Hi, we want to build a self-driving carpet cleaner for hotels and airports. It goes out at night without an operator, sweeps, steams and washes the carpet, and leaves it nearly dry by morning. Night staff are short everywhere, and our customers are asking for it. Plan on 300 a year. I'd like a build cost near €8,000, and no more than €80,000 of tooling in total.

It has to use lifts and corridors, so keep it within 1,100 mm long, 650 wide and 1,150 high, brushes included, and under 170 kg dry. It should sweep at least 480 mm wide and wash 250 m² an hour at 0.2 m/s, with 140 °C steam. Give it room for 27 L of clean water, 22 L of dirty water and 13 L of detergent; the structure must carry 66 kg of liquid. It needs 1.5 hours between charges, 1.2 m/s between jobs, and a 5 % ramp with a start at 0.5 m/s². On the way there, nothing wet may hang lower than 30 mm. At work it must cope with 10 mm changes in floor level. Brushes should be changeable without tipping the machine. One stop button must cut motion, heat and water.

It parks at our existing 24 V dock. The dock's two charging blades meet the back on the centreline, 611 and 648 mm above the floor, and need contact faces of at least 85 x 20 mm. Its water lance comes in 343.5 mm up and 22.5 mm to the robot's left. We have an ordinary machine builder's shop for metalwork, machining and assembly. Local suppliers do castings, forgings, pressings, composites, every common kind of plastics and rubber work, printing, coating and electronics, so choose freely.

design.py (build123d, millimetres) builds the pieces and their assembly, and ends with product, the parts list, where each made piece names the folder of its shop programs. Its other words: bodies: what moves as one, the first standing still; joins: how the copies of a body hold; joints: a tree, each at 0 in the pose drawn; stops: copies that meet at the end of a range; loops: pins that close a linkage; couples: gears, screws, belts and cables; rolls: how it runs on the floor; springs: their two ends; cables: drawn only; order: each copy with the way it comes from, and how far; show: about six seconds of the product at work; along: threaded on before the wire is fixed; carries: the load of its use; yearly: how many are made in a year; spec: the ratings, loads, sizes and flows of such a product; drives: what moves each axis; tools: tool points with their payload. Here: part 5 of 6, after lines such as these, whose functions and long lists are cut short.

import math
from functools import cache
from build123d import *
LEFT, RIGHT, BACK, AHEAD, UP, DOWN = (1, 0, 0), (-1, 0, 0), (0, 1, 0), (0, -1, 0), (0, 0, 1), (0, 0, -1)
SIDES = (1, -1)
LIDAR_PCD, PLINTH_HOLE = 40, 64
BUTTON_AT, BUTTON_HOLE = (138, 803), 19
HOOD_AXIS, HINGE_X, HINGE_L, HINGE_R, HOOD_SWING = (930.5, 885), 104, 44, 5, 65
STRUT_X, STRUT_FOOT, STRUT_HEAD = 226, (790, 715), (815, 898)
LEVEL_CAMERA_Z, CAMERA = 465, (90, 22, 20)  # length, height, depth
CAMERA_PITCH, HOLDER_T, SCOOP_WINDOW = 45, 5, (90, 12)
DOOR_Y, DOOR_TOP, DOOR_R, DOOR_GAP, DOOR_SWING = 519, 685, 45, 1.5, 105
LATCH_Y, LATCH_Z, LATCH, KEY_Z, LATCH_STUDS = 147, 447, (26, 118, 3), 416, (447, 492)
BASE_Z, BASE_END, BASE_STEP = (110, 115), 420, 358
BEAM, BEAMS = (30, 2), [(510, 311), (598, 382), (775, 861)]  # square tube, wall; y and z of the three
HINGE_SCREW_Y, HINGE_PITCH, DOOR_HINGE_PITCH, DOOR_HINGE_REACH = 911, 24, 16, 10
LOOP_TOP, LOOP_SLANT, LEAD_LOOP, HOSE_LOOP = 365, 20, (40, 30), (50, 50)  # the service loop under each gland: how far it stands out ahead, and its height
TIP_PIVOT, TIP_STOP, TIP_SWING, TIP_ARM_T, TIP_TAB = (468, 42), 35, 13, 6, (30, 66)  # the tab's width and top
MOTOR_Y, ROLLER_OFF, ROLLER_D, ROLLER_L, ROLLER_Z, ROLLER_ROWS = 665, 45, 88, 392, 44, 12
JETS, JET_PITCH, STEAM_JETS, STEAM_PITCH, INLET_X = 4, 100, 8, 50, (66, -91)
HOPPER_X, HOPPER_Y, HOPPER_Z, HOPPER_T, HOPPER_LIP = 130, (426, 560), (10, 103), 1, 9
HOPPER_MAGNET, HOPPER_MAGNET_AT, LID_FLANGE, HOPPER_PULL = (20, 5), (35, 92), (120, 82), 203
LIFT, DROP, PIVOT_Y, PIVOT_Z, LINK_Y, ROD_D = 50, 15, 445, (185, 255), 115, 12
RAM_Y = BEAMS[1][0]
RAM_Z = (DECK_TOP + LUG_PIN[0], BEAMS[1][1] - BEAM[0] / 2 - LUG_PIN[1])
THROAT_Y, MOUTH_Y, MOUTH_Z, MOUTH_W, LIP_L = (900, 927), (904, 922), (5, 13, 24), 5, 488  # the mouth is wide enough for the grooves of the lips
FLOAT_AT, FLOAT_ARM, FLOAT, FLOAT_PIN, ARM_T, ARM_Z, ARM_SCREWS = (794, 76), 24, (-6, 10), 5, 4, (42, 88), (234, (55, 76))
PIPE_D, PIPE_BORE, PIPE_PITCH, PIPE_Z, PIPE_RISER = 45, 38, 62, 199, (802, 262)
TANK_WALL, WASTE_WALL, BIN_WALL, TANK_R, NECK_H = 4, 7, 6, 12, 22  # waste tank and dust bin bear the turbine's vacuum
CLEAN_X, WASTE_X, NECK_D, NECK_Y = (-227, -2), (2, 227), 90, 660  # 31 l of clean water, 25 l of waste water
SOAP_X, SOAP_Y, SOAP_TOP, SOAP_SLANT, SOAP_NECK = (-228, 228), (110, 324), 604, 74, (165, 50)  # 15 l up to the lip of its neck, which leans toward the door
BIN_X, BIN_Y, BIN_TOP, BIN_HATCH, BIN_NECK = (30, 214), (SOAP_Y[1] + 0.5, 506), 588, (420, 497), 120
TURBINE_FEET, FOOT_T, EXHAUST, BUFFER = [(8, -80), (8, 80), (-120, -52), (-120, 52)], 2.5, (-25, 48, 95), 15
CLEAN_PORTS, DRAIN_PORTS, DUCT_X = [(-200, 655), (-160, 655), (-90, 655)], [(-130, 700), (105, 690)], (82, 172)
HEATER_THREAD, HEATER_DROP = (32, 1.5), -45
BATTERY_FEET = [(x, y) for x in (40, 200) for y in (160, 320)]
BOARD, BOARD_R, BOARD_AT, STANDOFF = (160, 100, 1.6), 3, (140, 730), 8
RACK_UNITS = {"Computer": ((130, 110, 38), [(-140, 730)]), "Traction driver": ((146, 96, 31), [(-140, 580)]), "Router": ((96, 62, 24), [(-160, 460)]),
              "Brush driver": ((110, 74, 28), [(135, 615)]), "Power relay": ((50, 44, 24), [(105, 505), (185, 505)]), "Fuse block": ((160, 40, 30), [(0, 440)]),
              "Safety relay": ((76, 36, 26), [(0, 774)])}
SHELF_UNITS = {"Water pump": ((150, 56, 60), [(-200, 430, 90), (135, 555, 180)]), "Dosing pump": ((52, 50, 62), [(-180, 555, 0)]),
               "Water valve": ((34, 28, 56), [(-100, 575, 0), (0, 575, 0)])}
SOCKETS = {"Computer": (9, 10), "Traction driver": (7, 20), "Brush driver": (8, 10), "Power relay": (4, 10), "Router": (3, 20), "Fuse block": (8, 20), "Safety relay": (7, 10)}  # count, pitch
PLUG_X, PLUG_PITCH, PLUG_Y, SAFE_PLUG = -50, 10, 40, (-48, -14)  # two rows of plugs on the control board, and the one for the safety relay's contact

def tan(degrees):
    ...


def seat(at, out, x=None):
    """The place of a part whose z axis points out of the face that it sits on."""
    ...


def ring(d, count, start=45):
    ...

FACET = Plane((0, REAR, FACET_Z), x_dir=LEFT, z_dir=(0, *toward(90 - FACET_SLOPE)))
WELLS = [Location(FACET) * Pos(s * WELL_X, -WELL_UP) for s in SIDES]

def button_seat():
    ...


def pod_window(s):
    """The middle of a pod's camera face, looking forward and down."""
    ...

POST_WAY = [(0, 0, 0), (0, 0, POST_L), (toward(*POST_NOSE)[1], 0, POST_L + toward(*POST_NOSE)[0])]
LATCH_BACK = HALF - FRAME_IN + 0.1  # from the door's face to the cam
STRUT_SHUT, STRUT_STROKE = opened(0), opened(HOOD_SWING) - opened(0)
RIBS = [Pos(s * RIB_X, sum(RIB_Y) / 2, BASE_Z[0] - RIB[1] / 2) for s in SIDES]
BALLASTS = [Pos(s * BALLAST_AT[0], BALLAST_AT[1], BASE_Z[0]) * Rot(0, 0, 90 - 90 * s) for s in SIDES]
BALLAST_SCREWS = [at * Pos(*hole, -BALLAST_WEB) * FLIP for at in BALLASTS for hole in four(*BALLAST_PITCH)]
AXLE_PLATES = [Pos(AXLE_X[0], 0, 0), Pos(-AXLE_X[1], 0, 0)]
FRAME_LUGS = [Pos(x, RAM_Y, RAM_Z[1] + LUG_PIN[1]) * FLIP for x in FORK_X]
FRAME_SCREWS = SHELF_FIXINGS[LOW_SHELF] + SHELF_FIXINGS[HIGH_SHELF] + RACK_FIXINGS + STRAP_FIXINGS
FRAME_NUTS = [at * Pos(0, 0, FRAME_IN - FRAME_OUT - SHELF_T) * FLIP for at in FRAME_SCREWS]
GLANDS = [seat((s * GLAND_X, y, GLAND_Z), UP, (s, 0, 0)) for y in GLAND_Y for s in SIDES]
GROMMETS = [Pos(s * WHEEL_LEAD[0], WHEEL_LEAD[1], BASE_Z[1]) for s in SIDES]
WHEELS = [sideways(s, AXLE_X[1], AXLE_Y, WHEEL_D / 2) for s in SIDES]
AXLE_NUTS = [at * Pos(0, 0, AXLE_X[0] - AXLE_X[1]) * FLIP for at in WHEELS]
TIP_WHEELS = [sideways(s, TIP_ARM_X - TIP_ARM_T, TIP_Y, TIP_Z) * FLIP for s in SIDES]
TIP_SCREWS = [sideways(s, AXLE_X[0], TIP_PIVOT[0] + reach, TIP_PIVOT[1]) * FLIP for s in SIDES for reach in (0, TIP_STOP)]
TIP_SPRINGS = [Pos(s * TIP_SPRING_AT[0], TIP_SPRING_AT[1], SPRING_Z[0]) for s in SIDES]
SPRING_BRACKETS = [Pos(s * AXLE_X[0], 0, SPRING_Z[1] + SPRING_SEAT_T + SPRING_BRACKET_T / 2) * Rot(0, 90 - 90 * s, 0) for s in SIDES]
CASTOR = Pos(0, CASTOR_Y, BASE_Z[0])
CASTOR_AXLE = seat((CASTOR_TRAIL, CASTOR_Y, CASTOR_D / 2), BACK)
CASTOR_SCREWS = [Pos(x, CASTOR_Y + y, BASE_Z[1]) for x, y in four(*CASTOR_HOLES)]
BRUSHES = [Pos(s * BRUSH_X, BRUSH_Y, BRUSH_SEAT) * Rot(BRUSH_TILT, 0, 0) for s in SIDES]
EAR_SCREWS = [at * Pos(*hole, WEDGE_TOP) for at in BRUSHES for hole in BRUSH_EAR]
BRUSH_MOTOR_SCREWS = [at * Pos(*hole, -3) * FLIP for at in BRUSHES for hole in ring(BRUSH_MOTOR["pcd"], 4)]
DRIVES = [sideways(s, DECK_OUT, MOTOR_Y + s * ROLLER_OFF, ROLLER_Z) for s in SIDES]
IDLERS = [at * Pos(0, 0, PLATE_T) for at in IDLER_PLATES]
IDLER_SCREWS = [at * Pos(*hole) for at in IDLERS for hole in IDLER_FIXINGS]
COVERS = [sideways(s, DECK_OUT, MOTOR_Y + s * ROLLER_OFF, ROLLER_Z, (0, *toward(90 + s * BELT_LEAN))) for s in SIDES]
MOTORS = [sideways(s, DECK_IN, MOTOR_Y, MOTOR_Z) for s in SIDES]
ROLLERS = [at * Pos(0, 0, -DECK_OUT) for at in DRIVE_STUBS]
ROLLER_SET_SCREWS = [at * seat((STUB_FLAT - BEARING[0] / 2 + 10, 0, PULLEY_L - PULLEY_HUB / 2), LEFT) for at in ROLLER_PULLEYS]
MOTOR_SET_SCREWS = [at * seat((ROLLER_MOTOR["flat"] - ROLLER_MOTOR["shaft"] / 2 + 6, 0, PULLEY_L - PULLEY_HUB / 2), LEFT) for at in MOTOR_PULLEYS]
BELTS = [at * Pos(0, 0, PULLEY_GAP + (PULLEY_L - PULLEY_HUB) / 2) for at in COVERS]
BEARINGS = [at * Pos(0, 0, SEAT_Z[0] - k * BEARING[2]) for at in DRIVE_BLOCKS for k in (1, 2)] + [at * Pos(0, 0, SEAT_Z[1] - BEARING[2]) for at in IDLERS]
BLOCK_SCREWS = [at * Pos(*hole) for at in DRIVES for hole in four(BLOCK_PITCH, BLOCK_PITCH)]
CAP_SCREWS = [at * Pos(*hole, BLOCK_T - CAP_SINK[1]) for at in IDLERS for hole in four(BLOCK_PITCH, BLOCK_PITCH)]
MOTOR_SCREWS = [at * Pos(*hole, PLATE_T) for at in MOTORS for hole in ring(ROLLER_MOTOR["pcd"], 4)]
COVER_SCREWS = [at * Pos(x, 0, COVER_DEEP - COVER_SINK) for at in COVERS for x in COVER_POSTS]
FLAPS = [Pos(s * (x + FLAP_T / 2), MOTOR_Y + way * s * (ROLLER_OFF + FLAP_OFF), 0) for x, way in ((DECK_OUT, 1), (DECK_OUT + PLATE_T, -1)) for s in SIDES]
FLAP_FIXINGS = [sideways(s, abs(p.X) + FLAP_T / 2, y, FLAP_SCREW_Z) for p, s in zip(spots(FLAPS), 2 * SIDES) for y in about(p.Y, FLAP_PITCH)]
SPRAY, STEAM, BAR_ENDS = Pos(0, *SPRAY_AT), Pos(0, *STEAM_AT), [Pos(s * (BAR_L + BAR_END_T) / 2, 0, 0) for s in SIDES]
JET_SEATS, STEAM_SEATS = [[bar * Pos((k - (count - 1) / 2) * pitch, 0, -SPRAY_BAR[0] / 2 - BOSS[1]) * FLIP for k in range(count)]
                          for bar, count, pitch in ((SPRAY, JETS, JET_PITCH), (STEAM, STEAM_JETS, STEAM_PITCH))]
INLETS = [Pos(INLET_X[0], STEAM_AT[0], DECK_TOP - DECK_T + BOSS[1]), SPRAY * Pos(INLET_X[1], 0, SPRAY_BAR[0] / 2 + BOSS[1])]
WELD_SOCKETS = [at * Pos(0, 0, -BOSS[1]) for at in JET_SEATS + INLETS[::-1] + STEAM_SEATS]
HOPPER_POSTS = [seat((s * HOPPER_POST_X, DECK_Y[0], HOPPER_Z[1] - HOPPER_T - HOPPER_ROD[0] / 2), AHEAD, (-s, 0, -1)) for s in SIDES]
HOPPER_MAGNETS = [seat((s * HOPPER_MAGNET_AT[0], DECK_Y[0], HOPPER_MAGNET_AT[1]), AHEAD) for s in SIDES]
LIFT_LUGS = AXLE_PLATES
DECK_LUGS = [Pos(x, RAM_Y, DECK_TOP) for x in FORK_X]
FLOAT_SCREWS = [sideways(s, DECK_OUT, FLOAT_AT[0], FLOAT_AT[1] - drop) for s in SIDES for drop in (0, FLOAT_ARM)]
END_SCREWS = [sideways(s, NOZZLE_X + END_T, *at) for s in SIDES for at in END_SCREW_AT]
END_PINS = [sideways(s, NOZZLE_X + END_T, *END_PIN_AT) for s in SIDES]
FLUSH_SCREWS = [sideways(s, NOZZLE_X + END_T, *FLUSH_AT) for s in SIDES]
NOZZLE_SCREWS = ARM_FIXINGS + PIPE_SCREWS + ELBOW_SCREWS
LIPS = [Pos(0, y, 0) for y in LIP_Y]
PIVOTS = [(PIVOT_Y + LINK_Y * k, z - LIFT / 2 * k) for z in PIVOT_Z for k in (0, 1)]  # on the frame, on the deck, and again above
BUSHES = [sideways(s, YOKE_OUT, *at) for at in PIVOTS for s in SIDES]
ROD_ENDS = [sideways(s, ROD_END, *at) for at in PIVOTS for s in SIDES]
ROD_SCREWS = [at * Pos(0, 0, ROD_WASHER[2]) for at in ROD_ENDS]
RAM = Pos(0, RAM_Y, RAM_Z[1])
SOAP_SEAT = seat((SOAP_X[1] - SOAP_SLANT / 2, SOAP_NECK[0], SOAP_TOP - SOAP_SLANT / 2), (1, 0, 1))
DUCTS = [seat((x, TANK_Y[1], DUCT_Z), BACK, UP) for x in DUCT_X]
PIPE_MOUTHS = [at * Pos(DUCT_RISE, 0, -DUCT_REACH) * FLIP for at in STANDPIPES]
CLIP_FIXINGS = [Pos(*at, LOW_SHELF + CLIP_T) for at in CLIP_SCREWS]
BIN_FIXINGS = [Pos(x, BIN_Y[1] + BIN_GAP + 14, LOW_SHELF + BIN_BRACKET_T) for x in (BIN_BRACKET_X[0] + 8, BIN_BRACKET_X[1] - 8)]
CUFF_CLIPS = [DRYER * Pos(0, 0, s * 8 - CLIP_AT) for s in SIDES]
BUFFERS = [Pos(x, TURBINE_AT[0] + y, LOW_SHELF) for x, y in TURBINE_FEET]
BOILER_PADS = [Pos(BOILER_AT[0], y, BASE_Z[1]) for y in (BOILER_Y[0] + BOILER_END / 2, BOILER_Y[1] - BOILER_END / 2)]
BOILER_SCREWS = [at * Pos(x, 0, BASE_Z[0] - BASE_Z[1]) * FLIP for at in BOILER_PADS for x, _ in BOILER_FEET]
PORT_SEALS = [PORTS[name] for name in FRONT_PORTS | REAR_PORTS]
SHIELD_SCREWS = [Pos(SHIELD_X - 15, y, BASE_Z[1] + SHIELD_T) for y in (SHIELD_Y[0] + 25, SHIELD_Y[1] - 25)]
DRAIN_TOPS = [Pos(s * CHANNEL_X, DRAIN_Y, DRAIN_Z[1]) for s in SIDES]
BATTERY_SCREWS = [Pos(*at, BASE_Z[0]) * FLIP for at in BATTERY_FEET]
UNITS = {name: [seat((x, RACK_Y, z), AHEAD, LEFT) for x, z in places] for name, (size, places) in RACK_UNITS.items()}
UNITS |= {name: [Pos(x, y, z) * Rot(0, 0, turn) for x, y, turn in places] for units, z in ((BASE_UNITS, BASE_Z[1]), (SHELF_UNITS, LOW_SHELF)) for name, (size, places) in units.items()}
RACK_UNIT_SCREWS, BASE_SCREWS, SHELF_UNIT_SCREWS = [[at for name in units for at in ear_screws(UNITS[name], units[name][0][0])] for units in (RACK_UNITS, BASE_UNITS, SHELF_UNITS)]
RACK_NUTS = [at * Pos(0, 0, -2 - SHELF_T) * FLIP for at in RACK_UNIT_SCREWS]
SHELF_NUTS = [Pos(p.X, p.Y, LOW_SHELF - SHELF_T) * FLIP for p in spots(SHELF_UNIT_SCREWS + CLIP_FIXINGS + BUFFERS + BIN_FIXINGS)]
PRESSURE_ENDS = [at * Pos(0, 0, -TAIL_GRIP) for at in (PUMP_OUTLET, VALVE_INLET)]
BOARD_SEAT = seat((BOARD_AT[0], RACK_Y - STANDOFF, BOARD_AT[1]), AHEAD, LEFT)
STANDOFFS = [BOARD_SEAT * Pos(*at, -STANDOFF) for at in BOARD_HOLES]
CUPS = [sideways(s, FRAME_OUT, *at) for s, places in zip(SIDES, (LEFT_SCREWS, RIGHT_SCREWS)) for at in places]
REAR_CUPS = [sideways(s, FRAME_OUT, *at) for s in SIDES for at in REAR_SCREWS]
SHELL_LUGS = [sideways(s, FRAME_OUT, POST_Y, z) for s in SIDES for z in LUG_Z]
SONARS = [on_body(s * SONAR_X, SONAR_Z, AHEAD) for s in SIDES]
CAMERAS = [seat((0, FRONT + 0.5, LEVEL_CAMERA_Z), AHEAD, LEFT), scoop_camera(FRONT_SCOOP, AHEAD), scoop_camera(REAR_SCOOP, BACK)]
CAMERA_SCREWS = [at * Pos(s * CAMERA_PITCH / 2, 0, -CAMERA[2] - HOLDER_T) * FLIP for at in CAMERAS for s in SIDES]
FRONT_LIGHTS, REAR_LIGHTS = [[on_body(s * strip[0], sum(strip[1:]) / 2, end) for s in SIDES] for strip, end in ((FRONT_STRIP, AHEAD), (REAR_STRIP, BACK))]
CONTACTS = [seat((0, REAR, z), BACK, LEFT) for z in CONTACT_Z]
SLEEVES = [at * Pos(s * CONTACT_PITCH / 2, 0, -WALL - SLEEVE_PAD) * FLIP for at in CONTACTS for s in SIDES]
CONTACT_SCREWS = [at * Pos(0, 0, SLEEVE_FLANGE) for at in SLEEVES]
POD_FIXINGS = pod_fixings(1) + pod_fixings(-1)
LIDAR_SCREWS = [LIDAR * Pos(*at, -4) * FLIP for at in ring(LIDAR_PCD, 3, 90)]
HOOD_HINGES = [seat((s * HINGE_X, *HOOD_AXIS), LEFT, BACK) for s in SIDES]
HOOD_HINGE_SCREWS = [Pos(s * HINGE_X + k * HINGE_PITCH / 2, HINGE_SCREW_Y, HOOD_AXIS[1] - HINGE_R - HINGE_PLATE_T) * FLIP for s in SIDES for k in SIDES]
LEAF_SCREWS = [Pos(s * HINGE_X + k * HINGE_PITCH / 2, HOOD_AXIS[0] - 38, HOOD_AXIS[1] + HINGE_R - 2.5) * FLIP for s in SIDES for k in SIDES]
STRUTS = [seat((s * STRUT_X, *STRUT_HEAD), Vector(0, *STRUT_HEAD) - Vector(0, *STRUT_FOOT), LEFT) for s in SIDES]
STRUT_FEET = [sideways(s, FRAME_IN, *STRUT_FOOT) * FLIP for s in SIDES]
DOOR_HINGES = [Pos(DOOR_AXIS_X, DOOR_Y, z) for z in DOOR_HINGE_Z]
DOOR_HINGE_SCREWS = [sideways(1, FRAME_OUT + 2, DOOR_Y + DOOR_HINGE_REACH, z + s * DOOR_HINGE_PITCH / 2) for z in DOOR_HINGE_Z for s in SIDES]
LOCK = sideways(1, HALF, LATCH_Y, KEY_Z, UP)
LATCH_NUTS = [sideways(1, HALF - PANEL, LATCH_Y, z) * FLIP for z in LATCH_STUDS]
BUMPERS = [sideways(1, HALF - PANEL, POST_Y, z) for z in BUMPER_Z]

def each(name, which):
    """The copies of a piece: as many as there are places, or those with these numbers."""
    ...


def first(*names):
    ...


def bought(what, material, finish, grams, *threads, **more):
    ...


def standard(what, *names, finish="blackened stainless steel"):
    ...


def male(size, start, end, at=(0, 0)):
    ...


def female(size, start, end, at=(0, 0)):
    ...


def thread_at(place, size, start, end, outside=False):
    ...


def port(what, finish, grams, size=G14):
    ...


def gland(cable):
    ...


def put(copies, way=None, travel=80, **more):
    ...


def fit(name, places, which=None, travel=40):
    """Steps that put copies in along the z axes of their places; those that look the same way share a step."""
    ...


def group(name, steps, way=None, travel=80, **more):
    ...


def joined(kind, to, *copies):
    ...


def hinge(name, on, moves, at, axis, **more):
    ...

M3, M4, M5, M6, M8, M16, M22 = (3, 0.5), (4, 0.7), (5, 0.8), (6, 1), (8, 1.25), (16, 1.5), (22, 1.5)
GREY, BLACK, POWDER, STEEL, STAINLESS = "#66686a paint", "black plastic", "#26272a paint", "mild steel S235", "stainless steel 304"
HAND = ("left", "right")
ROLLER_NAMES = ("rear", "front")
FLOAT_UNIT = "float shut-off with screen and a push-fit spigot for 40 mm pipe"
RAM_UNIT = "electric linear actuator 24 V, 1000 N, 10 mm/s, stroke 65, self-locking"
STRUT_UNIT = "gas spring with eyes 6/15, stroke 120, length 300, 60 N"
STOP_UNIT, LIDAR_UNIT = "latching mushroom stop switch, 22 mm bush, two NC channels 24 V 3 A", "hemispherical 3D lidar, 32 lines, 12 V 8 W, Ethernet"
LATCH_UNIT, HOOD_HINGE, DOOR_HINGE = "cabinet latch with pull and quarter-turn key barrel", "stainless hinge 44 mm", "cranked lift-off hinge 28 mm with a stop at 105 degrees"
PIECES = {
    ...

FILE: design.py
    "Suction hose clip": bought("worm-drive hose clip 32 to 50, band 9", "stainless steel", "black steel", 18),
    "Cuff clip": bought("worm-drive hose clip 40 to 60, band 9", "stainless steel", "stainless steel", 19),
    "Dryer cuff": bought("reinforced silicone hose coupler 43 x 50, 32 long", "silicone", "black rubber", 19, flexible=True),
    "Lead gland": gland("cable of 5.5 mm"),
    "Hose gland": gland("hose of 10 mm"),
    "Gland nut": bought("lock nut M16 x 1.5 of a nylon cable gland", "pa6", BLACK, 1.3, female(M16, 0, 5)),
    "Base grommet": bought("cable grommet, hole 20, plate 5", "rubber", "black rubber", 2.5, flexible=True),
    "Shelf grommet": bought("cable grommet, hole 50, plate 3", "rubber", "black rubber", 5, flexible=True),
    "Drain grommet": bought("cable grommet, hole 12, plate 5", "rubber", "black rubber", 1, flexible=True),
    "Rod washer": bought("large washer 6.4 x 18 x 1.6", "stainless steel", "black steel", 2.8),
    "Bush": bought("flanged plain bush 12 x 14 x 9, flange 20, plastic", "filled pa6 with solid lubricant", "dark grey plastic", 0.77),

    "Lift actuator": bought(RAM_UNIT, "aluminium and zinc", "aluminium", 680),
    "Lift actuator rod": bought(RAM_UNIT, "stainless steel", "chrome", 220),
    "Tank neck": bought("spin-weld threaded tank neck 90 x 4", "HDPE", BLACK, 34, male((NECK_D, 4), 3, NECK_H - 2)),
    "Detergent neck": bought("spin-weld threaded tank neck 50 x 4", "HDPE", BLACK, 18, male((SOAP_NECK[1], 4), 3, NECK_H - 2)),
    "Fill cap": bought("vented tank cap 90 x 4", "PP", "blue plastic", 32, female((NECK_D, 4), 6, NECK_H)),
    "Hatch cap": bought("sealed tank cap 90 x 4", "PP", BLACK, 32, female((NECK_D, 4), 6, NECK_H)),
    "Bin neck": bought("spin-weld threaded tank neck 120 x 4", "HDPE", BLACK, 50, male((BIN_NECK, 4), 3, NECK_H - 2)),
    "Bin cap": bought("sealed tank cap 120 x 4", "PP", BLACK, 58, female((BIN_NECK, 4), 6, NECK_H)),
    "Detergent cap": bought("vented tank cap 50 x 4", "PP", "yellow plastic", 14, female((SOAP_NECK[1], 4), 6, NECK_H)),
    "Hose tail": bought("spin-weld tank hose tail 6.5 mm with strainer, for a 16 mm hole", "HDPE", BLACK, 4),
    "Drain tail": bought("spin-weld tank hose tail 25 mm, for a 36 mm hole", "HDPE", BLACK, 12),
    "Duct elbow": bought("push-in tank elbow 40 mm with a bead", "PP", BLACK, 30),
    "Standpipe": bought("push-fit offset bend 40 mm, with two sealing rings on its spigot", "PP", "grey plastic", 26),
    "Inlet bend": bought("push-fit bend 40 mm, 90 degrees, with two sealing rings on its spigot", "PP", "grey plastic", 14),
    "Float cage": bought(FLOAT_UNIT, "PP", "grey plastic", 40),
    "Float ball": bought(FLOAT_UNIT, "PP", "white plastic", 6, rattles=True),
    "Overflow pipe": bought("spin-weld overflow pipe 25 mm, 250 high, for a 36 mm hole", "HDPE", BLACK, 45),
    "Duct grommet": bought("tank grommet for 40 mm pipe, hole 48, wall 7", "rubber EPDM", "black rubber", 10, flexible=True),
    "Bin grommet": bought("tank grommet for 40 mm pipe, hole 48, wall 6", "rubber EPDM", "black rubber", 9, flexible=True),
    "Bin seal": bought("self-adhesive closed-cell EPDM foam ring 38 x 60 x 6, with a slip film", "foam", "black rubber", 1.5),
    "Level switch": bought("snap-in side-entry float switch 24 V with its seal, for a 16 mm hole, wall 4", "PP", "white plastic", 12),
    "Full switch": bought("snap-in side-entry float switch 24 V with its seal, for a 16 mm hole, wall 7", "PP", "white plastic", 12),
    "Top switch": bought("snap-in top-entry float switch 24 V with its seal, for a 16 mm hole, wall 4", "PP", "white plastic", 12),
    "Filter": bought("pleated filter cartridge 80 x 110 with rubber ends and a handle, washable", "polyester felt and rubber", "white plastic", 98),
    "Turbine": bought("three-stage bypass vacuum motor 24 V 450 W with thermal cut-out", "steel and aluminium", "zinc steel", 2700),
    "Dryer": bought("PTC duct air heater 24 V 300 W with thermal fuse", "aluminium and ceramic", "aluminium", 330),
    "Buffer": bought("rubber buffer mount 15 x 15 M4, stud 10 mm and tapped hole", "rubber and zinc steel", "black rubber", 7.6, male(M4, 0, -10), female(M4, BUFFER, BUFFER - 4)),
    "Boiler jacket": bought("self-adhesive aerogel insulating tape for 200 C, wound 6 mm thick", "glass fibre felt", "silver", 330, flexible=True),
    "Port seal": bought("bonded seal G 1/4, 13.74 x 20.57 x 2, EPDM lip for steam", "stainless steel", "stainless steel", 2),
    "Heater seal": bought("bonded seal M32, 32.7 x 40 x 2, EPDM lip for steam", "stainless steel", "stainless steel", 5),
    "Heater": port("screw-in immersion heater 24 V 600 W, M32 x 1.5, with thermostat and thermal fuse", "stainless steel", 520, HEATER_THREAD),
    "Level probe": port("boiler level probe G1/4", "stainless steel", 30),
    "Thermal cut-out": port("thermal cut-out 160 C with temperature sensor, G1/4", "brass", 55),
    "Check valve": port("check valve G1/4 with a compression end for 8 mm hose", "brass", 45),
    "Blow-down valve": port("steam solenoid angle valve G1/4, 24 V 8 W, normally shut", "brass", 230),
    "Steam valve": port("steam solenoid valve G1/4, 24 V 8 W, normally shut", "brass", 230),
    "Relief valve": port("safety and vacuum valve G1/4, 4 bar, with a compression end for 8 mm hose", "brass", 70),
    "Pressure sensor": port("pressure sensor G1/4, 0 to 6 bar, 5 V", "stainless steel", 75),
    "Battery": bought("LiFePO4 battery 24 V 125 Ah with protection, thermistors, CAN, on/off input and charge socket", "cells in a steel case", "black paint", 26000,
                      *[female(M8, BASE_Z[1], BASE_Z[1] + 14, at) for at in BATTERY_FEET]),
    "Computer": bought("fanless navigation computer with inertial unit, 12 V 40 W", "aluminium", "black anodised aluminium", 900),
    "Traction driver": bought("dual brushless servo driver 24 V 2 x 30 A with brake outputs, release input, safe torque off and precharge, CAN", "aluminium", "aluminium", 550),
    "Brush driver": bought("five-channel DC motor driver 24 V 15 A, CAN", "aluminium", "aluminium", 300),
    "Fuse block": bought("two-pole distribution block 24 V 125 A with four fused ways and one separate way", "plastic and copper", BLACK, 320),
    "Power relay": bought("two-channel solid-state relay 24 V DC 40 A, blocking both ways", "plastic", BLACK, 100),
    "Router": bought("Wi-Fi and 4G router 12 V 5 W", "aluminium", "dark grey paint", 220),
    "Safety relay": bought("two-channel safety relay 24 V with cross-fault and feedback monitoring, three 6 A contacts", "plastic", "yellow plastic", 150),
    "Brake release button": bought("latching stainless button, 19 mm bush, 24 V 2 A", "stainless steel", "stainless steel", 22, male((BUTTON_HOLE, 1), 0, -14)),
    "Contactor": bought("DC contactor 24 V 150 A with a mirror contact", "plastic", BLACK, 280),
    "Main fuse": bought("double fuse holder with a 125 A and a 10 A fuse", "plastic", "red plastic", 90),
    "Water pump": bought("diaphragm pump 24 V 40 W, 6 bar", "steel and PP", "black paint", 750),
    "Dosing pump": bought("peristaltic dosing pump 24 V 5 W", "steel and PP", "white plastic", 130),
    "Dosing tee": bought("push-in tee with a grab ring for a 6.5 mm stem, and two hose tails", "acetal (POM)", "grey plastic", 4),
    "Pressure hose": bought("water hose 6 x 8, 10 bar", "polyurethane", "white plastic", 10, flexible=True),
    "Ear clip": bought("stepless ear clip 7.8 to 9.5, band 5", "stainless steel", "stainless steel", 0.7),
    "Water valve": bought("water solenoid valve 24 V 5 W, normally shut", "PA66 and copper", "white plastic", 100),
    "Standoff": bought("brass board pillar M3 x 8, with a stud", "brass", "brass", 1.7, male(M3, 0, -6), female(M3, STANDOFF, STANDOFF - 6)),
    "Sonar": bought("ultrasonic sensor 25 mm, 5 V", "aluminium and ABS", "#d8d8d8 paint", 14),
    "Front light": bought("sealed LED strip, amber, 315 x 10, 24 V 2 W", "polycarbonate", "#f0c85a plastic", 10),
    "Rear light": bought("sealed LED strip, smoked, 305 x 10, 24 V 2 W", "polycarbonate", "#606264 plastic", 10),
    "Camera": bought("stereo depth camera 90 x 22 x 20, USB 5 V 2 W", "aluminium and glass", "#101012 plastic", 62, *[female(M3, -CAMERA[2], 5 - CAMERA[2], (s * CAMERA_PITCH / 2, 0)) for s in SIDES]),
    "Pod camera": bought("stereo depth camera module 88 x 18 x 10, USB 5 V 2 W", "aluminium and glass", "#101012 plastic", 28),
    "Contact sleeve": bought("flanged brass spacer sleeve 4.2 x 6 x 9, flange 12", "brass", "brass", 2.8),
    "Contact pad": bought("closed-cell EPDM foam washer 6.2 x 12 x 4.5", "foam", "black rubber", 0.1),
    "Drain hose": bought("drain hose 24 x 30", "rubber EPDM", "#5c5e60 rubber", 160, flexible=True),
    "Dock coupler": bought("self-closing water coupler, M16 x 1.5 bulkhead", "acetal (POM)", BLACK, 20, male(M16, 0, -14)),
    "Door hinge base": bought(DOOR_HINGE + ", frame half", "stainless steel", "stainless steel", 15),
    "Door hinge leaf": bought(DOOR_HINGE + ", door half with a bonding plate", "stainless steel", "stainless steel", 58),
    "Latch case": bought(LATCH_UNIT, "zinc alloy", "#5a5c5e paint", 80, *[male(M4, 0, -10, (z - KEY_Z, 0)) for z in LATCH_STUDS]),
    "Latch barrel": bought(LATCH_UNIT, "zinc alloy", "chrome", 15, female(M4, -LATCH_BACK - 2.8, 7.2 - LATCH_BACK)),
    "Speaker": bought("sealed voice speaker 40 mm, 8 ohm 3 W", "steel", "black paint", 12),
    "Lidar": bought(LIDAR_UNIT, "aluminium", "#77797c paint", 200, *[female(M3, 0, 7, at) for at in ring(LIDAR_PCD, 3, 90)]),
    "Lidar dome": bought(LIDAR_UNIT, "glass", "#3f6f94 chrome", 30),
    "Stop button": bought(STOP_UNIT, "pa6", BLACK, 42, male(M22, -0.5, -16)),
    "Stop button head": bought(STOP_UNIT, "pa6", "#b0141c plastic", 14),
    "Key switch": bought("keyed main switch, 22 mm bush, 24 V 3 A", "zinc alloy", "chrome", 56, male(M22, -0.5, -16)),
    "Ring nut": bought("fixing ring M22 x 1.5", "pa6", "grey plastic", 2, female(M22, 0, 6)),
    "Power button": bought("stainless start button, 19 mm bush, 24 V 2 A", "stainless steel", "stainless steel", 22, male((BUTTON_HOLE, 1), 0, -14)),
    "Button nut": bought("fixing ring M19 x 1", "pa6", "grey plastic", 2, female((BUTTON_HOLE, 1), 0, 6)),
    "Hood hinge base": bought(HOOD_HINGE, "stainless steel", "stainless steel", 41,
                              *[thread_at(seat((HINGE_SCREW_Y - HOOD_AXIS[0], -HINGE_R, s * HINGE_PITCH / 2), BACK), M4, 0, 4) for s in SIDES]),
    "Hood hinge leaf": bought(HOOD_HINGE, "stainless steel", "stainless steel", 47),
    "Gas spring": bought(STRUT_UNIT, "mild steel S235", "black paint", 75),
    "Gas spring rod": bought(STRUT_UNIT, "steel C35", "chrome", 44),
    "Float screw": bought("shoulder screw 5 x 5, M4 x 4", "stainless steel", "black steel", 2.6, male(M4, 0, -4)),
    "Actuator pin": bought("shoulder screw 8 x 30, M6, ISO 7379, 12.9", "alloy steel 12.9", "blackened steel", 19, male(M6, 0, -11)),
    "Strut screw": bought("shoulder screw 6 x 12, M5 x 13", "alloy steel 12.9", "blackened steel", 7, male(M5, 0, -13)),
    "Strut foot screw": bought("shoulder screw 6 x 12, M4 x 4", "alloy steel 12.9", "blackened steel", 5.5, male(M4, 0, -4)),
    "Cam screw": bought("flanged button head screw M4 x 8", "stainless steel", "stainless steel", 1.6, male(M4, 0, -8)),
    **standard("BEARING 6001", "Bearing outer ring", "Bearing inner ring", finish="stainless steel"),
    **standard("MAGNET 12x3", "Magnet", finish="nickel"),
    **standard("MAGNET 20x5", "Hopper magnet", finish="nickel"),
    **standard("FOOT 12x6", "Bumper", finish="black rubber"),
    # Screws and plain nuts in metal are fitted with medium thread locker, except those of the idler plates and of the covers.
    **standard("ISO4762 M3x8", "Brush motor screw", "Camera screw"),
    **standard("ISO4762 M3x10", "Lidar screw"),
    **standard("ISO4762 M4x10", "End pin screw", "Nozzle screw", "Cap screw"),
    **standard("ISO4762 M4x16", "Contact screw"),
    **standard("ISO4762 M4x30", "Cover screw"),
    **standard("ISO4762 M5x20", "Boiler screw", "Ballast screw"),
    **standard("ISO4762 M6x12", "Castor screw"),
    **standard("ISO7380 M3x6", "Board screw", "Flush screw"),
    **standard("ISO7380 M4x6", "Flap screw", "Turbine screw", "Base unit screw", "Door hinge screw", "Shield screw"),
    **standard("ISO7380 M4x8", "Hood hinge screw", "Panel screw", "Clip screw", "Rack unit screw", "Shelf unit screw", "Bin bracket screw"),
    **standard("ISO7380 M5x10", "Frame screw"),
    **standard("ISO7380 M5x12", "Roller motor screw"),
    **standard("ISO7380 M6x16", "Rod screw"),
    **standard("ISO7380 M8x16", "Battery screw"),
    **standard("ISO10642 M3x10", "End plate screw"),
    **standard("ISO10642 M4x10", "Lug screw"),
    **standard("ISO10642 M4x8", "Idler plate screw"),
    **standard("ISO10642 M4x12", "Block screw"),
    **standard("ISO4026 M4x6", "Motor set screw"),
    **standard("ISO4026 M5x10", "Roller set screw"),
    **standard("TAPPING 4.2x13", "Pod screw", "Leaf screw"),
    **standard("TAPPING 4.2x19", "Housing screw"),
    **standard("ISO10511 M4", "Latch nut"),
    **standard("ISO7040 M5", "Strut nut"),
    **standard("ISO7040 M6", "Actuator nut"),
    **standard("ISO4035 M16x1.5", "Axle nut", "Coupler nut"),
    **standard("CLINCH M4", "Shelf nut", "Rack nut", finish="zinc steel"),
    **standard("CLINCH M5", "Frame nut", finish="zinc steel"),
}

DECK_WELDMENT = first("Deck hood", "Left deck plate", "Right deck plate", "Rear baffle", "Rinse stub") + [
    copy for name in ("Lift lug", "Deck lug", "Hopper post", "Bar end") for copy in each(name, (1, 2))]
FRONT_ENDS, REAR_ENDS = (1, 2, 5, 6), (3, 4, 7, 8)  # of the pivot rods
BODIES = {
    "frame": first("Base"),
    **{f"{hand} wheel": [f"Wheel rotor-{k}", f"Tyre-{k}"] for k, hand in enumerate(HAND, 1)},
    **{f"{hand} anti-tip wheel": [f"Anti-tip wheel-{k}"] for k, hand in enumerate(HAND, 1)},
    **{f"{hand} anti-tip arm": [f"{hand.title()} anti-tip arm-1", f"Anti-tip pin-{k}", f"Spring seat-{k}"] for k, hand in enumerate(HAND, 1)},
    "castor": first("Castor fork"),
    "castor wheels": first("Castor wheels"),
    **{f"{hand} brush": [f"Brush motor shaft-{k}", f"Side brush-{k}"] for k, hand in enumerate(HAND, 1)},
    "lower yoke": ["Yoke-1"] + each("Bush", range(1, 5)),
    "upper yoke": ["Yoke-2"] + each("Bush", range(5, 9)),
    "actuator": first("Lift actuator"),
    "actuator rod": first("Lift actuator rod"),
    "deck": DECK_WELDMENT + first("Rinse cap", "Spray bar", "Steam bar", "Steam riser", "Actuator pin", "Actuator nut") + each("Pivot rod", (2, 4)) + each("Rod screw", REAR_ENDS) + each("Rod washer", REAR_ENDS) + [
        copy for name, places in (("Jet", JET_SEATS), ("Spray inlet", INLETS), ("Side flap", FLAPS), ("Flap screw", FLAP_FIXINGS), ("Drive block", DRIVES), ("Block screw", BLOCK_SCREWS),
                                  ("Idler cap", IDLERS), ("Cap screw", CAP_SCREWS), ("Bearing outer ring", BEARINGS), ("Roller motor", MOTORS), ("Roller motor screw", MOTOR_SCREWS),
                                  ("Belt", BELTS), ("Belt cover", COVERS), ("Cover screw", COVER_SCREWS), ("Hopper magnet", HOPPER_MAGNETS), ("Weld socket", WELD_SOCKETS),
                                  ("Float screw", FLOAT_SCREWS), ("Steam jet", STEAM_SEATS), ("Idler plate", IDLERS), ("Idler plate screw", IDLER_SCREWS)) for copy in each(name, places)],
    "hopper": first("Hopper", "Hopper lid", "Hopper handle"),
    **{f"{end} roller": [f"Roller-{k}", f"Drive stub-{k}", f"Roller pulley-{k}", f"Roller set screw-{k}", f"Idler stub-{3 - k}"] + each("Bearing inner ring", (2 * k - 1, 2 * k, 7 - k))
       for k, end in enumerate(ROLLER_NAMES, 1)},
    **{f"{end} motor": [f"Roller motor shaft-{k}", f"Motor pulley-{k}", f"Motor set screw-{k}"] for k, end in enumerate(ROLLER_NAMES, 1)},
    "nozzle": first("Nozzle", "Left end plate", "Right end plate", "Left arm", "Right arm", "Suction spigot", "Suction hose", "Suction hose clip", "Air spigot", "Air hose", "Air hose clip")
    + each("End plate screw", END_SCREWS) + each("End pin", END_PINS) + each("Flush screw", FLUSH_SCREWS)
    + each("End pin screw", END_PINS) + each("Lip", LIPS) + each("Nozzle screw", NOZZLE_SCREWS),
    "door": first("Door", "Door skirt", "Latch case") + each("Door hinge leaf", DOOR_HINGES) + each("Latch nut", LATCH_NUTS) + each("Bumper", BUMPERS),
    "latch": first("Latch barrel", "Latch cam", "Cam screw"),
    "hood": first("Hood", "Lidar plinth", "Lidar", "Lidar dome", "Stop button", "Stop button head", "Key switch", "Power button", "Button nut", "Left strut bracket",
                  "Right strut bracket", "Catch block", "Magnet") + each("Lidar screw", LIDAR_SCREWS) + each("Leaf screw", LEAF_SCREWS)
    + [copy for name in ("Button well", "Ring nut", "Hinge block", "Hood hinge leaf", "Strut screw", "Strut nut") for copy in each(name, (1, 2))],
    **{f"{hand} gas spring": [f"Gas spring-{k}"] for k, hand in enumerate(HAND, 1)},
    **{f"{hand} gas spring rod": [f"Gas spring rod-{k}"] for k, hand in enumerate(HAND, 1)},
}

JOINS = [
    *joined("weld", "Base-1", *each("Rib", RIBS), *each("Axle plate", AXLE_PLATES), "Left frame-1", "Right frame-1"),
    *[join for side in first("Left frame", "Right frame") for join in joined("weld", side, *each("Beam", BEAMS))],
    *joined("weld", "Left frame-1", *each("Gland bracket", (1, 3))), *joined("weld", "Right frame-1", *each("Gland bracket", (2, 4))),
    *joined("press", "Low shelf-1", *each("Frame nut", range(1, 7)), *each("Shelf nut", SHELF_NUTS)), *joined("press", "High shelf-1", *each("Frame nut", range(7, 13))),
    *joined("press", "Rack-1", *each("Frame nut", range(13, 17)), *each("Rack nut", RACK_NUTS)), *joined("press", "Tank strap-1", *each("Frame nut", (17, 18))),
    *joined("weld", "Beam-1", *each("Axle plate", AXLE_PLATES)), *joined("weld", "Beam-2", *each("Frame lug", FRAME_LUGS)), *joined("weld", "Beam-3", "Hinge plate-1"),
    *[[f"Spring bracket-{k}", f"Axle plate-{k}", "weld"] for k in (1, 2)], *joined("weld", "Deck hood-1", *DECK_WELDMENT[1:]),
    *joined("weld", "Spray bar-1", *each("Weld socket", range(1, JETS + 2)), *each("Bar end", BAR_ENDS)), ["Steam riser-1", f"Weld socket-{JETS + 2}", "weld"],
    *joined("weld", "Steam bar-1", "Steam riser-1", *each("Weld socket", range(JETS + 3, len(WELD_SOCKETS) + 1)), *each("Bar end", BAR_ENDS)),
    *joined("weld", "Rear baffle-1", *first("Left deck plate", "Right deck plate")), *joined("glue", "Deck hood-1", *each("Hopper magnet", HOPPER_MAGNETS)),
    *joined("weld", "Hopper-1", "Hopper lid-1", "Hopper handle-1"), *joined("weld", "Boiler shell-1", "Boiler front-1", "Boiler back-1"),
    *joined("glue", "Boiler shell-1", "Boiler jacket-1"), *joined("press", "Rinse stub-1", "Rinse cap-1"),
    *joined("press", "Yoke-1", *each("Bush", range(1, 5))), *joined("press", "Yoke-2", *each("Bush", range(5, 9))),
    *[join for k in (1, 2) for join in joined("glue", f"Drive block-{k}", *each("Bearing outer ring", (2 * k - 1, 2 * k))) + joined("glue", f"Idler cap-{k}", f"Bearing outer ring-{4 + k}")
      + joined("press", f"Drive stub-{k}", *each("Bearing inner ring", (2 * k - 1, 2 * k))) + joined("press", f"Idler stub-{k}", f"Bearing inner ring-{4 + k}")],
    ["Bin spigot-1", "Bin bracket-1", "weld"], ["Bin seal-1", "Bin bracket-1", "glue"], ["Bin grommet-1", "Dust bin-1", "snap"], ["Bin grommet-1", "Turbine-1", "press"],
    # The tanks are also boxed in by the shelves' lips, and held down by the strap and the clip
    *joined("rests", "High shelf-1", "Clean water tank-1", "Waste water tank-1"), *joined("rests", "Low shelf-1", "Detergent tank-1", "Dust bin-1"),
    *joined("weld", "Clean water tank-1", *each("Hose tail", (1, 2, 3)), "Drain tail-1", "Overflow pipe-1", "Tank neck-1"),
    *joined("weld", "Waste water tank-1", "Drain tail-2", "Tank neck-2"),
    *[join for k in (1, 2) for join in (["Waste water tank-1", f"Duct grommet-{k}", "snap"], [f"Duct elbow-{k}", f"Duct grommet-{k}", "press"], [f"Standpipe-{k}", f"Duct elbow-{k}", "press"])],
    ["Level switch-1", "Clean water tank-1", "snap"], ["Level switch-2", "Detergent tank-1", "snap"], ["Full switch-1", "Waste water tank-1", "snap"],
    ["Top switch-1", "Clean water tank-1", "snap"], ["Inlet bend-1", "Standpipe-1", "press"], ["Float cage-1", "Standpipe-2", "press"],
    ["Air hose-1", "Air spigot-1", "press"], ["Air hose clip-1", "Air hose-1", "clamp"], ["Suction hose-1", "Suction spigot-1", "press"], ["Suction hose clip-1", "Suction hose-1", "clamp"],
    *joined("press", "Dryer cuff-1", "Turbine-1", "Dryer-1"), *joined("clamp", "Dryer cuff-1", *each("Cuff clip", CUFF_CLIPS)), ["Dosing tee-1", "Water pump-2", "press"],
    *joined("press", "Pressure hose-1", "Water pump-2", "Water valve-1"), *joined("clamp", "Pressure hose-1", *each("Ear clip", PRESSURE_ENDS)),
    *joined("weld", "Detergent tank-1", "Hose tail-4", "Detergent neck-1"), *joined("weld", "Dust bin-1", "Bin neck-1"), *joined("press", "Turbine-1", "Filter-1"),
    *joined("glue", "Front shell-1", "Front skirt-1", "Level camera holder-1", "Front camera holder-1", *each("Shell lug", SHELL_LUGS), *each("Front light", FRONT_LIGHTS)),
    *joined("glue", "Front shell-1", *each("Sonar", SONARS)),
    *joined("glue", "Rear shell-1", "Rear skirt-1", "Rear camera holder-1", "Port box-1", *each("Rear cup", REAR_CUPS), *each("Rear light", REAR_LIGHTS), *each("Hose holder", DRAIN_TOPS)),
    *[join for k in (1, 2) for join in ([f"Drain hose-{k}", f"Hose plug-{k}", "press"], [f"Hose plug-{k}", f"Hose holder-{k}", "snap"])],
    ["Pod camera-1", "Left pod-1", "glue"], ["Pod camera-2", "Right pod-1", "glue"],
    *[[f"Side brush-{k}", f"Brush motor shaft-{k}", "snap"] for k in (1, 2)],
    *joined("glue", "Left panel-1", "Left skirt-1", *each("Screw cup", range(1, 6))), *joined("glue", "Right panel-1", "Right skirt-1", *each("Screw cup", range(6, 11))),
    *joined("glue", "Door-1", "Door skirt-1", *each("Door hinge leaf", DOOR_HINGES), *each("Bumper", BUMPERS)), *joined("glue", "Left frame-1", "Speaker-1"),
    *joined("glue", "Hood-1", *first("Lidar plinth", "Left strut bracket", "Right strut bracket", "Catch block"), *each("Button well", WELLS), *each("Hinge block", HOOD_HINGES)),
    *joined("glue", "Catch block-1", "Magnet-1"),
]

STRUT_WAY = (Vector(0, *STRUT_FOOT) - Vector(0, *STRUT_HEAD)).normalized()
JOINTS = [
    *[hinge(f"{hand} wheel", "frame", f"{hand} wheel", at.position, LEFT) for hand, at in zip(HAND, WHEELS)],
    *[hinge(f"{hand} anti-tip arm", "frame", f"{hand} anti-tip arm", at.position, LEFT, range=[0, TIP_SWING]) for hand, at in zip(HAND, TIP_SCREWS[::2])],
    *[hinge(f"{hand} anti-tip wheel", f"{hand} anti-tip arm", f"{hand} anti-tip wheel", at.position, LEFT) for hand, at in zip(HAND, TIP_WHEELS)],
    hinge("castor", "frame", "castor", CASTOR.position, UP),
    hinge("castor wheels", "castor", "castor wheels", CASTOR_AXLE.position, BACK),
    *[hinge(f"{hand} brush", "frame", f"{hand} brush", at.position, at.z_axis.direction * -s) for hand, at, s in zip(HAND, BRUSHES, SIDES)],
    hinge("actuator", "frame", "actuator", RAM.position, LEFT),
    {"name": "lift", "type": "slide", "on": "actuator", "moves": "actuator rod", "at": [0, RAM_Y, RAM_Z[0]], "axis": list(UP), "range": [-DROP, LIFT]},
    hinge("lower yoke", "frame", "lower yoke", (0, *PIVOTS[0]), LEFT),
    hinge("upper yoke", "frame", "upper yoke", (0, *PIVOTS[2]), LEFT),
    hinge("deck", "lower yoke", "deck", (0, *PIVOTS[1]), LEFT),
    *[hinge(f"{end} roller", "deck", f"{end} roller", at.position, (s, 0, 0)) for end, at, s in zip(ROLLER_NAMES, ROLLERS, (1, -1))],
    *[hinge(f"{end} motor", "deck", f"{end} motor", at.position, (s, 0, 0)) for end, at, s in zip(ROLLER_NAMES, MOTORS, (1, -1))],
    hinge("nozzle float", "deck", "nozzle", (0, *FLOAT_AT), LEFT, range=list(FLOAT), after={"lift": LIFT / 2}, holds_by="load"),
    {"name": "hopper", "type": "slide", "on": "deck", "moves": "hopper", "at": [0, HOPPER_Y[1], HOPPER_Z[1]], "axis": list(AHEAD), "range": [0, POST_WAY[2][2]], "comes_out": True,
     "holds_by": ["Hopper lid-1", "Hopper magnet-1"]},
    hinge("door", "frame", "door", DOOR_HINGES[1].position, UP, range=[0, DOOR_SWING], after={"latch": 90}, holds_by="hand"),
    hinge("latch", "door", "latch", LOCK.position, RIGHT, range=[0, 90], holds_by=["Latch barrel-1", "Latch case-1"]),
    hinge("hood", "frame", "hood", (0, *HOOD_AXIS), RIGHT, range=[0, HOOD_SWING], holds_by=["Gas spring rod-1", "Gas spring-1"]),
    *[hinge(f"{hand} gas spring", "hood", f"{hand} gas spring", at.position, LEFT) for hand, at in zip(HAND, STRUTS)],
    *[{"name": f"{hand} gas spring rod", "type": "slide", "on": f"{hand} gas spring", "moves": f"{hand} gas spring rod", "at": list(at.position), "axis": list(STRUT_WAY),
       "range": [0, STRUT_STROKE]} for hand, at in zip(HAND, STRUTS)],
]


def outward(k):
    return LEFT if k == 1 else RIGHT


def inward(k):
    return outward(3 - k)


def bearing(k, way):
    return put([f"Bearing outer ring-{k}", f"Bearing inner ring-{k}"], way, 60)


def flap_steps(k, way):
    return [put(f"Side flap-{k}", way), *fit("Flap screw", FLAP_FIXINGS, (2 * k - 1, 2 * k))]


BAR_STEPS = [
    put("Steam bar-1"), *fit("Weld socket", WELD_SOCKETS, range(JETS + 3, len(WELD_SOCKETS) + 1)), put("Steam riser-1", UP), put(f"Weld socket-{JETS + 2}", UP),
    put("Bar end-1", LEFT), put("Bar end-2", RIGHT), *group("water bar", [put("Spray bar-1"), *fit("Weld socket", WELD_SOCKETS, range(1, JETS + 2))], AHEAD),
]

DECK_STEPS = [
    put("Deck hood-1"), *group("bars", BAR_STEPS, DOWN, 130), put("Left deck plate-1", LEFT), put("Right deck plate-1", RIGHT), put("Rear baffle-1", DOWN, 120), *fit("Hopper post", HOPPER_POSTS),
    put(each("Lift lug", LIFT_LUGS) + each("Deck lug", DECK_LUGS) + ["Rinse stub-1"], UP, 130), put("Rinse cap-1", UP), *fit("Hopper magnet", HOPPER_MAGNETS),
    *fit("Jet", JET_SEATS, travel=100), *fit("Steam jet", STEAM_SEATS), *fit("Spray inlet", INLETS),
    # The bearings are pressed onto their stubs by the inner rings, and then slide into their seats.
    *[step for k in (1, 2) for step in [
        *flap_steps(k, outward(k)),
        *group(f"drive {k}", [put(f"Drive block-{k}"), *group(f"drive stub {k}", [put(f"Drive stub-{k}"), bearing(2 * k, outward(k)), bearing(2 * k - 1, outward(k))], inward(k))], inward(k)),
        *fit("Block screw", BLOCK_SCREWS, range(4 * k - 3, 4 * k + 1)),
        put([f"Roller motor-{k}", f"Roller motor shaft-{k}"], path=[[45 * inward(k)[0], 0, 0], [0, 0, 120]]), *fit("Roller motor screw", MOTOR_SCREWS, range(4 * k - 3, 4 * k + 1)),
        put([f"Roller pulley-{k}", f"Motor pulley-{k}"], outward(k)), *fit("Roller set screw", ROLLER_SET_SCREWS, (k,), 25), *fit("Motor set screw", MOTOR_SET_SCREWS, (k,), 25),
        put(f"Belt-{k}", in_place="wound"),  # hung on the motor's pulley, slid onto the roller's with the motor let down, then tensioned
        put(f"Belt cover-{k}", outward(k)), *fit("Cover screw", COVER_SCREWS, (2 * k - 1, 2 * k))]],
    *group("nozzle", [
        put("Nozzle-1"), put(each("Lip", LIPS), LEFT, LIP_L + 10),
        *[step for k, hand in enumerate(("Left", "Right"), 1) for step in group(f"nozzle end {k}", [
            put(f"{hand} end plate-1"), put(f"End pin-{k}", outward(k)), put(f"End pin screw-{k}", inward(k))], outward(k))],
        *fit("End plate screw", END_SCREWS), *fit("Flush screw", FLUSH_SCREWS), put(first("Left arm", "Right arm", "Suction spigot"), AHEAD), put("Air spigot-1", UP), *fit("Nozzle screw", NOZZLE_SCREWS),
        put(first("Suction hose clip", "Air hose clip"), UP), put("Suction hose-1", UP), put("Air hose-1", UP)], BACK, 160),
    *fit("Float screw", FLOAT_SCREWS),
    put(first("Lift actuator", "Lift actuator rod"), UP, 130), put("Actuator pin-1", LEFT, 50), put("Actuator nut-1", RIGHT, 30),
    *[step for k in (1, 2) for step in [
        *group(f"yoke {k}", [put(f"Yoke-{k}"), *fit("Bush", BUSHES, range(4 * k - 3, 4 * k + 1))], AHEAD, 200), put(f"Pivot rod-{2 * k}", LEFT, 380)]],
    *fit("Rod washer", ROD_ENDS, REAR_ENDS), *fit("Rod screw", ROD_SCREWS, REAR_ENDS),
]

# The rollers go in last, from the side, as they do in service.
ROLLER_STEPS = [
    *[put(f"Roller-{k}", inward(k), ROLLER_L + 70) for k in (1, 2)],
    *[step for k in (1, 2) for step in group(f"idler plate {k}", [
        put(f"Idler plate-{k}"), *flap_steps(k + 2, outward(k)),
        *group(f"idler {k}", [put(f"Idler cap-{k}"), *group(f"idler stub {k}", [put(f"Idler stub-{k}"), bearing(4 + k, outward(k))], inward(k))], outward(k)),
        *fit("Cap screw", CAP_SCREWS, range(4 * k - 3, 4 * k + 1))], outward(k))],
    *fit("Idler plate screw", IDLER_SCREWS),
]

SHELF_STEPS = [
    put("Low shelf-1"), *fit("Frame nut", FRAME_NUTS, range(1, 7)), *fit("Shelf nut", SHELF_NUTS), put("Shelf grommet-1", UP, 20),
    put([copy for name in SHELF_UNITS for copy in each(name, UNITS[name])], UP), *fit("Shelf unit screw", SHELF_UNIT_SCREWS), put("Dosing tee-1", UP),
    *fit("Ear clip", PRESSURE_ENDS), put("Pressure hose-1", in_place="threaded"),  # bent into place by hand and pushed onto its tails
    *fit("Buffer", BUFFERS), put("Turbine-1", UP, 220), *fit("Turbine screw", BUFFERS), put("Cuff clip-2", BACK), put("Dryer cuff-1", BACK), put("Cuff clip-1", BACK), put("Dryer-1", BACK),
    *group("bin bracket", [put("Bin bracket-1"), put("Bin spigot-1", BACK), put("Bin seal-1", AHEAD)], UP, 220), *fit("Bin bracket screw", BIN_FIXINGS),
    *group("detergent tank", [put("Detergent tank-1"), put("Hose tail-4", BACK), put("Level switch-2", BACK), *fit("Detergent neck", [SOAP_SEAT]), *fit("Detergent cap", [SOAP_SEAT])], UP, 220),
    put("Tank clip-1", UP, 220), *fit("Clip screw", CLIP_FIXINGS),
]

HOOD_STEPS = [
    put("Hood-1"),
    *group("lidar", [put("Lidar plinth-1"), put(first("Lidar", "Lidar dome"), UP), *fit("Lidar screw", LIDAR_SCREWS)], UP),
    *fit("Button well", WELLS), put(first("Stop button", "Stop button head"), FACET.z_dir), put("Key switch-1", FACET.z_dir), put(each("Ring nut", WELLS), -FACET.z_dir),
    put("Power button-1", button_seat().z_axis.direction), put("Button nut-1", -button_seat().z_axis.direction),
    *group("catch", [put("Catch block-1"), put("Magnet-1", DOWN)], DOWN),
    put(each("Hinge block", HOOD_HINGES), DOWN), *[put([f"Hood hinge base-{k}", f"Hood hinge leaf-{k}"], DOWN) for k in (1, 2)], *fit("Leaf screw", LEAF_SCREWS),
    *[step for k, hand in enumerate(("Left", "Right"), 1) for step in group(f"gas spring {k}", [
        put(f"{hand} strut bracket-1"), put([f"Gas spring-{k}", f"Gas spring rod-{k}"], DOWN), put(f"Strut screw-{k}", outward(k)), put(f"Strut nut-{k}", inward(k))], DOWN)],
]


def camera_steps(k, holder):
    return group(f"camera {k}", [put(holder), put(f"Camera-{k}", CAMERAS[k - 1].z_axis.direction), *fit("Camera screw", CAMERA_SCREWS, (2 * k - 1, 2 * k))], -CAMERAS[k - 1].z_axis.direction)


def through_hatch(copies, x, y):
    """A fitting inside the waste tank, with its middle at x and y: forward off its pipe, across under the hatch, and up."""
    return put(copies, path=[[0, -14, 0], [sum(WASTE_X) / 2 - x, 0, 0], [0, NECK_Y - y + 14, 0], [0, 0, 160]])


BRUSH_AXIS, MOUTH_END = BRUSHES[0].z_axis.direction, PIPE_MOUTHS[0].position.Y
ORDER = [
    put("Base-1"), put(each("Rib", RIBS), DOWN), put("Axle plate-1", LEFT), put("Axle plate-2", RIGHT), put(each("Spring bracket", SPRING_BRACKETS), BACK), put("Left frame-1", LEFT), put("Right frame-1", RIGHT),
    put(each("Beam", BEAMS), UP, 600), put("Hinge plate-1", UP), put(each("Frame lug", FRAME_LUGS), DOWN), put(each("Gland bracket", GLANDS), UP),
    put(each("Base grommet", GROMMETS) + first("Drain grommet"), UP, 20), put(each("Lead gland", (1, 2)) + each("Hose gland", (1, 2)), UP), put(each("Gland nut", GLANDS), DOWN, 30),
    put(each("Spring seat", (3, 4)), DOWN), put(each("Anti-tip spring", TIP_SPRINGS), DOWN),
    *[step for k, hand in enumerate(("Left", "Right"), 1) for step in group(f"anti-tip {k}", [
        put(f"{hand} anti-tip arm-1"), put(f"Anti-tip wheel-{k}", inward(k)), put(f"Anti-tip pin-{k}", inward(k)), put(f"Spring seat-{k}", UP)], DOWN)],
    *fit("Anti-tip screw", TIP_SCREWS),
    put(each("Ballast", BALLASTS), DOWN), *fit("Ballast screw", BALLAST_SCREWS),
    put(first("Castor plate", "Castor fork", "Castor wheels"), DOWN), *fit("Castor screw", CASTOR_SCREWS),
    *[put([f"Wheel stator-{k}", f"Wheel rotor-{k}", f"Tyre-{k}"], outward(k), 100) for k in (1, 2)], *fit("Axle nut", AXLE_NUTS),
    *[step for k in (1, 2) for step in group(f"brush drive {k}", [
        put(f"Brush housing-{k}"), put([f"Brush motor-{k}", f"Brush motor shaft-{k}"], BRUSH_AXIS), *fit("Brush motor screw", BRUSH_MOTOR_SCREWS, range(4 * k - 3, 4 * k + 1))], -BRUSH_AXIS)],
    put(each("Brush wedge", BRUSHES), UP), *fit("Housing screw", EAR_SCREWS),
    *group("deck", DECK_STEPS, BACK, 520), put(each("Pivot rod", (1, 3)), LEFT, 430), *fit("Rod washer", ROD_ENDS, FRONT_ENDS, 80), *fit("Rod screw", ROD_SCREWS, FRONT_ENDS, 80),
    put("Actuator pin-2", LEFT, 50), put("Actuator nut-2", RIGHT, 30),
    put(first("Contactor", "Main fuse"), UP), *fit("Base unit screw", BASE_SCREWS),
    put(each("Boiler pad", BOILER_PADS), UP), put("Heat shield-1", UP, 300), *fit("Shield screw", SHIELD_SCREWS),
    *group("boiler", [put("Boiler shell-1"), put("Boiler front-1", AHEAD), put("Boiler back-1", BACK), *fit("Port seal", PORT_SEALS), put("Heater seal-1", AHEAD),
                      put(first("Heater", "Level probe", "Thermal cut-out", "Check valve", "Blow-down valve"), AHEAD, 280), put(first("Steam valve", "Relief valve", "Pressure sensor"), BACK),
                      put("Boiler jacket-1", in_place="wound")], UP, 800),
    *fit("Boiler screw", BOILER_SCREWS),
    *group("low shelf", SHELF_STEPS, UP, 520), *fit("Frame screw", FRAME_SCREWS, range(1, 7)),
    *group("high shelf", [put("High shelf-1"), *fit("Frame nut", FRAME_NUTS, range(7, 13))], UP, 300), *fit("Frame screw", FRAME_SCREWS, range(7, 13)),
    *group("rack", [put("Rack-1"), *fit("Frame nut", FRAME_NUTS, range(13, 17)), *fit("Rack nut", RACK_NUTS),
                    put([copy for name in RACK_UNITS for copy in each(name, UNITS[name])], AHEAD), *fit("Rack unit screw", RACK_UNIT_SCREWS), *fit("Standoff", STANDOFFS),
                    put("Control board-1", AHEAD), *fit("Board screw", STANDOFFS)], AHEAD), *fit("Frame screw", FRAME_SCREWS, range(13, 17)),
    *group("clean tank", [put("Clean water tank-1"), put(each("Hose tail", (1, 2, 3)) + ["Drain tail-1"], DOWN), put("Overflow pipe-1", DOWN, 260),
                          put("Level switch-1", BACK), put(first("Tank neck", "Top switch"), UP), put("Fill cap-1", UP)], UP, 300),
    *group("waste tank", [put("Waste water tank-1"), put("Drain tail-2", DOWN), put(each("Duct grommet", DUCTS), BACK, 20), put("Tank neck-2", UP)], UP, 300),
    put(each("Duct elbow", DUCTS), BACK, 200),
    through_hatch("Standpipe-2", DUCT_X[1], MOUTH_END + 34), through_hatch(first("Float cage", "Float ball"), DUCT_X[1], MOUTH_END - 22),
    through_hatch("Standpipe-1", DUCT_X[0], MOUTH_END + 34), through_hatch("Inlet bend-1", DUCT_X[0] - 9, MOUTH_END - 16),
    put("Full switch-1", BACK), put("Hatch cap-1", UP), *group("strap", [put("Tank strap-1"), *fit("Frame nut", FRAME_NUTS, (17, 18))], UP), *fit("Frame screw", FRAME_SCREWS, (17, 18)),
    put(first("Speaker", "Brake release button"), LEFT), put("Button nut-2", RIGHT, 40), put("Battery-1", LEFT, 260), *fit("Battery screw", BATTERY_SCREWS),
    *group("dust bin", [put("Dust bin-1"), put("Bin neck-1", LEFT), put("Bin grommet-1", RIGHT, 20)], LEFT, 230), put("Filter-1", LEFT, 220), put("Bin cap-1", LEFT),
    *group("hopper", [put("Hopper-1"), put("Hopper lid-1", UP), put("Hopper handle-1", AHEAD)], path=[[0, -HOPPER_PULL, 0], [420, 0, 0]]),
    *group("front shell", [put("Front shell-1"), put("Front skirt-1", AHEAD), put(each("Shell lug", SHELL_LUGS), BACK), *fit("Sonar", SONARS), *fit("Front light", FRONT_LIGHTS),
                           *camera_steps(1, "Level camera holder-1"), *camera_steps(2, "Front camera holder-1")], AHEAD, 160),
    *fit("Lug screw", SHELL_LUGS),
    *group("hood", HOOD_STEPS, -STRUT_WAY, 260), *fit("Hood hinge screw", HOOD_HINGE_SCREWS), *fit("Strut foot screw", STRUT_FEET),
    *group("rear shell", [
        put("Rear shell-1"), put("Rear skirt-1", BACK), put(each("Rear cup", REAR_CUPS), AHEAD), *fit("Rear light", REAR_LIGHTS), *camera_steps(3, "Rear camera holder-1"),
        *[step for k, hand in enumerate(("Left", "Right"), 1) for step in group(f"pod {k}", [
            put(f"{hand} pod-1"), put(f"Pod camera-{k}", pod_window(SIDES[k - 1]).z_axis.direction)], outward(k))],
        *fit("Pod screw", POD_FIXINGS), *fit("Contact plinth", CONTACTS), *fit("Contact bar", CONTACTS),
        *fit("Contact pad", SLEEVES), *fit("Contact sleeve", SLEEVES), *fit("Contact screw", CONTACT_SCREWS),
        *group("port", [put("Port box-1"), put("Dock coupler-1", BACK), put("Coupler nut-1", AHEAD)], AHEAD),
        put(each("Hose holder", DRAIN_TOPS), BACK), put(each("Hose plug", DRAIN_TOPS), BACK), put(each("Drain hose", DRAIN_TOPS), in_place="threaded")], BACK, 200),
    *fit("Panel screw", CUPS + REAR_CUPS, range(11, 15)),
    *group("door", [put("Door-1"), put("Door skirt-1", LEFT), put(each("Bumper", BUMPERS), RIGHT), put(first("Latch case", "Latch barrel"), LEFT), *fit("Latch nut", LATCH_NUTS),
                    put("Latch cam-1", RIGHT), put("Cam screw-1", RIGHT),
                    *[step for k in (1, 2, 3) for step in group(f"door hinge {k}", [put(f"Door hinge leaf-{k}"), put(f"Door hinge base-{k}", DOWN, 40)], RIGHT)]], path=[[0, 18, 0], [80, 0, 0]]),
    *fit("Door hinge screw", DOOR_HINGE_SCREWS),
    *[step for k, hand in enumerate(("Left", "Right"), 1) for step in group(f"{hand.lower()} panel", [
        put(f"{hand} panel-1"), put(f"{hand} skirt-1", outward(k)), put(each("Screw cup", range(5 * k - 4, 5 * k + 1)), inward(k))], outward(k))],
    *fit("Panel screw", CUPS, range(1, 11)), put(each("Side brush", BRUSHES), -BRUSH_AXIS), *ROLLER_STEPS,
]

HOSE, TUBE, PLUS, LEAD = "black rubber", "white plastic", "red plastic", "black plastic"
BEND = 3.6  # cables and hoses bend on this many diameters
X, Y, Z = [lambda value, axis=axis: {axis: value} for axis in range(3)]


def socket(unit, k, copy=0):
    count, pitch = SOCKETS[unit]
    return tuple((UNITS[unit][copy] * Pos((k - (count - 1) / 2) * pitch, 1 - RACK_UNITS[unit][0][1] / 2, 10)).position)


def plug(k, row):
    return tuple((BOARD_SEAT * Pos(PLUG_X + k * PLUG_PITCH, row * PLUG_Y, 8.5)).position)


def cable(d, finish, *way):
    """Runs from corner to corner: a point, or a move along X, Y or Z. It is fixed to the frame up to the name of another body, and to that from there."""
    legs, through = [] if isinstance(way[0], str) else [("frame", [])], []
    for step in way:
        if isinstance(step, str):
            legs.append((step, []))
        else:
            corners = legs[-1][1]
            corners.append(Vector(*[step.get(axis, c) for axis, c in enumerate(corners[-1])]) if isinstance(step, dict) else Vector(step))
    for body, corners in legs:
        runs = [(b - a).normalized() for a, b in zip(corners, corners[1:])]
        marks = [(corners[0], runs[0])]
        for corner, before, after in zip(corners[1:], runs, runs[1:]):
            lead = BEND * d * tan(before.get_angle(after) / 2)
            marks += [(corner - before * lead, before), (corner + after * lead, after)]
        marks.append((corners[-1], runs[-1]))
        through += [[body, list(at), list(run)] for k, (at, run) in enumerate(marks) if k == 0 or (at - marks[k - 1][0]).length > 1]
    return {"d": d, "finish": finish, "through": through}


def service_loop(gland, end, out, high):
    """Down from a gland in a U, then upright to its end on the deck. Nothing holds it between the two: the U opens as the deck sinks, and closes as it rises."""
    start, end = gland.position, Vector(end)
    top = Vector((start.X + end.X) / 2, (start.Y + end.Y) / 2 - out, LOOP_TOP - LOOP_SLANT)
    foot = Vector(end.X, end.Y, top.Z - high - LOOP_SLANT)
    return [Z(LOOP_TOP), top, Z(top.Z - high), foot, Z(foot.Z - high / 2), "deck", end + (0, 0, 5), end]


def slack_hose(riser, *way):
    """Hangs in a bow from its tail on the frame to a riser on the nozzle, and is held at these two only; each step is a point and the direction there."""
    through = [["frame", list(at), list(Vector(run).normalized())] for at, run in way]
    return {"d": PIPE_D, "finish": HOSE, "through": through + [["nozzle", [0, *riser], list(DOWN)]]}


def feeder(start, z, end):
    """Two cores of 10 mm2 side by side, in a loop under their sockets."""
    return [cable(6.5, finish, Vector(start) + (0, y, 0), Z(z), X(end[0]), Vector(end) + (0, y, 0)) for y, finish in ((-3.3, PLUS), (3.3, LEAD))]
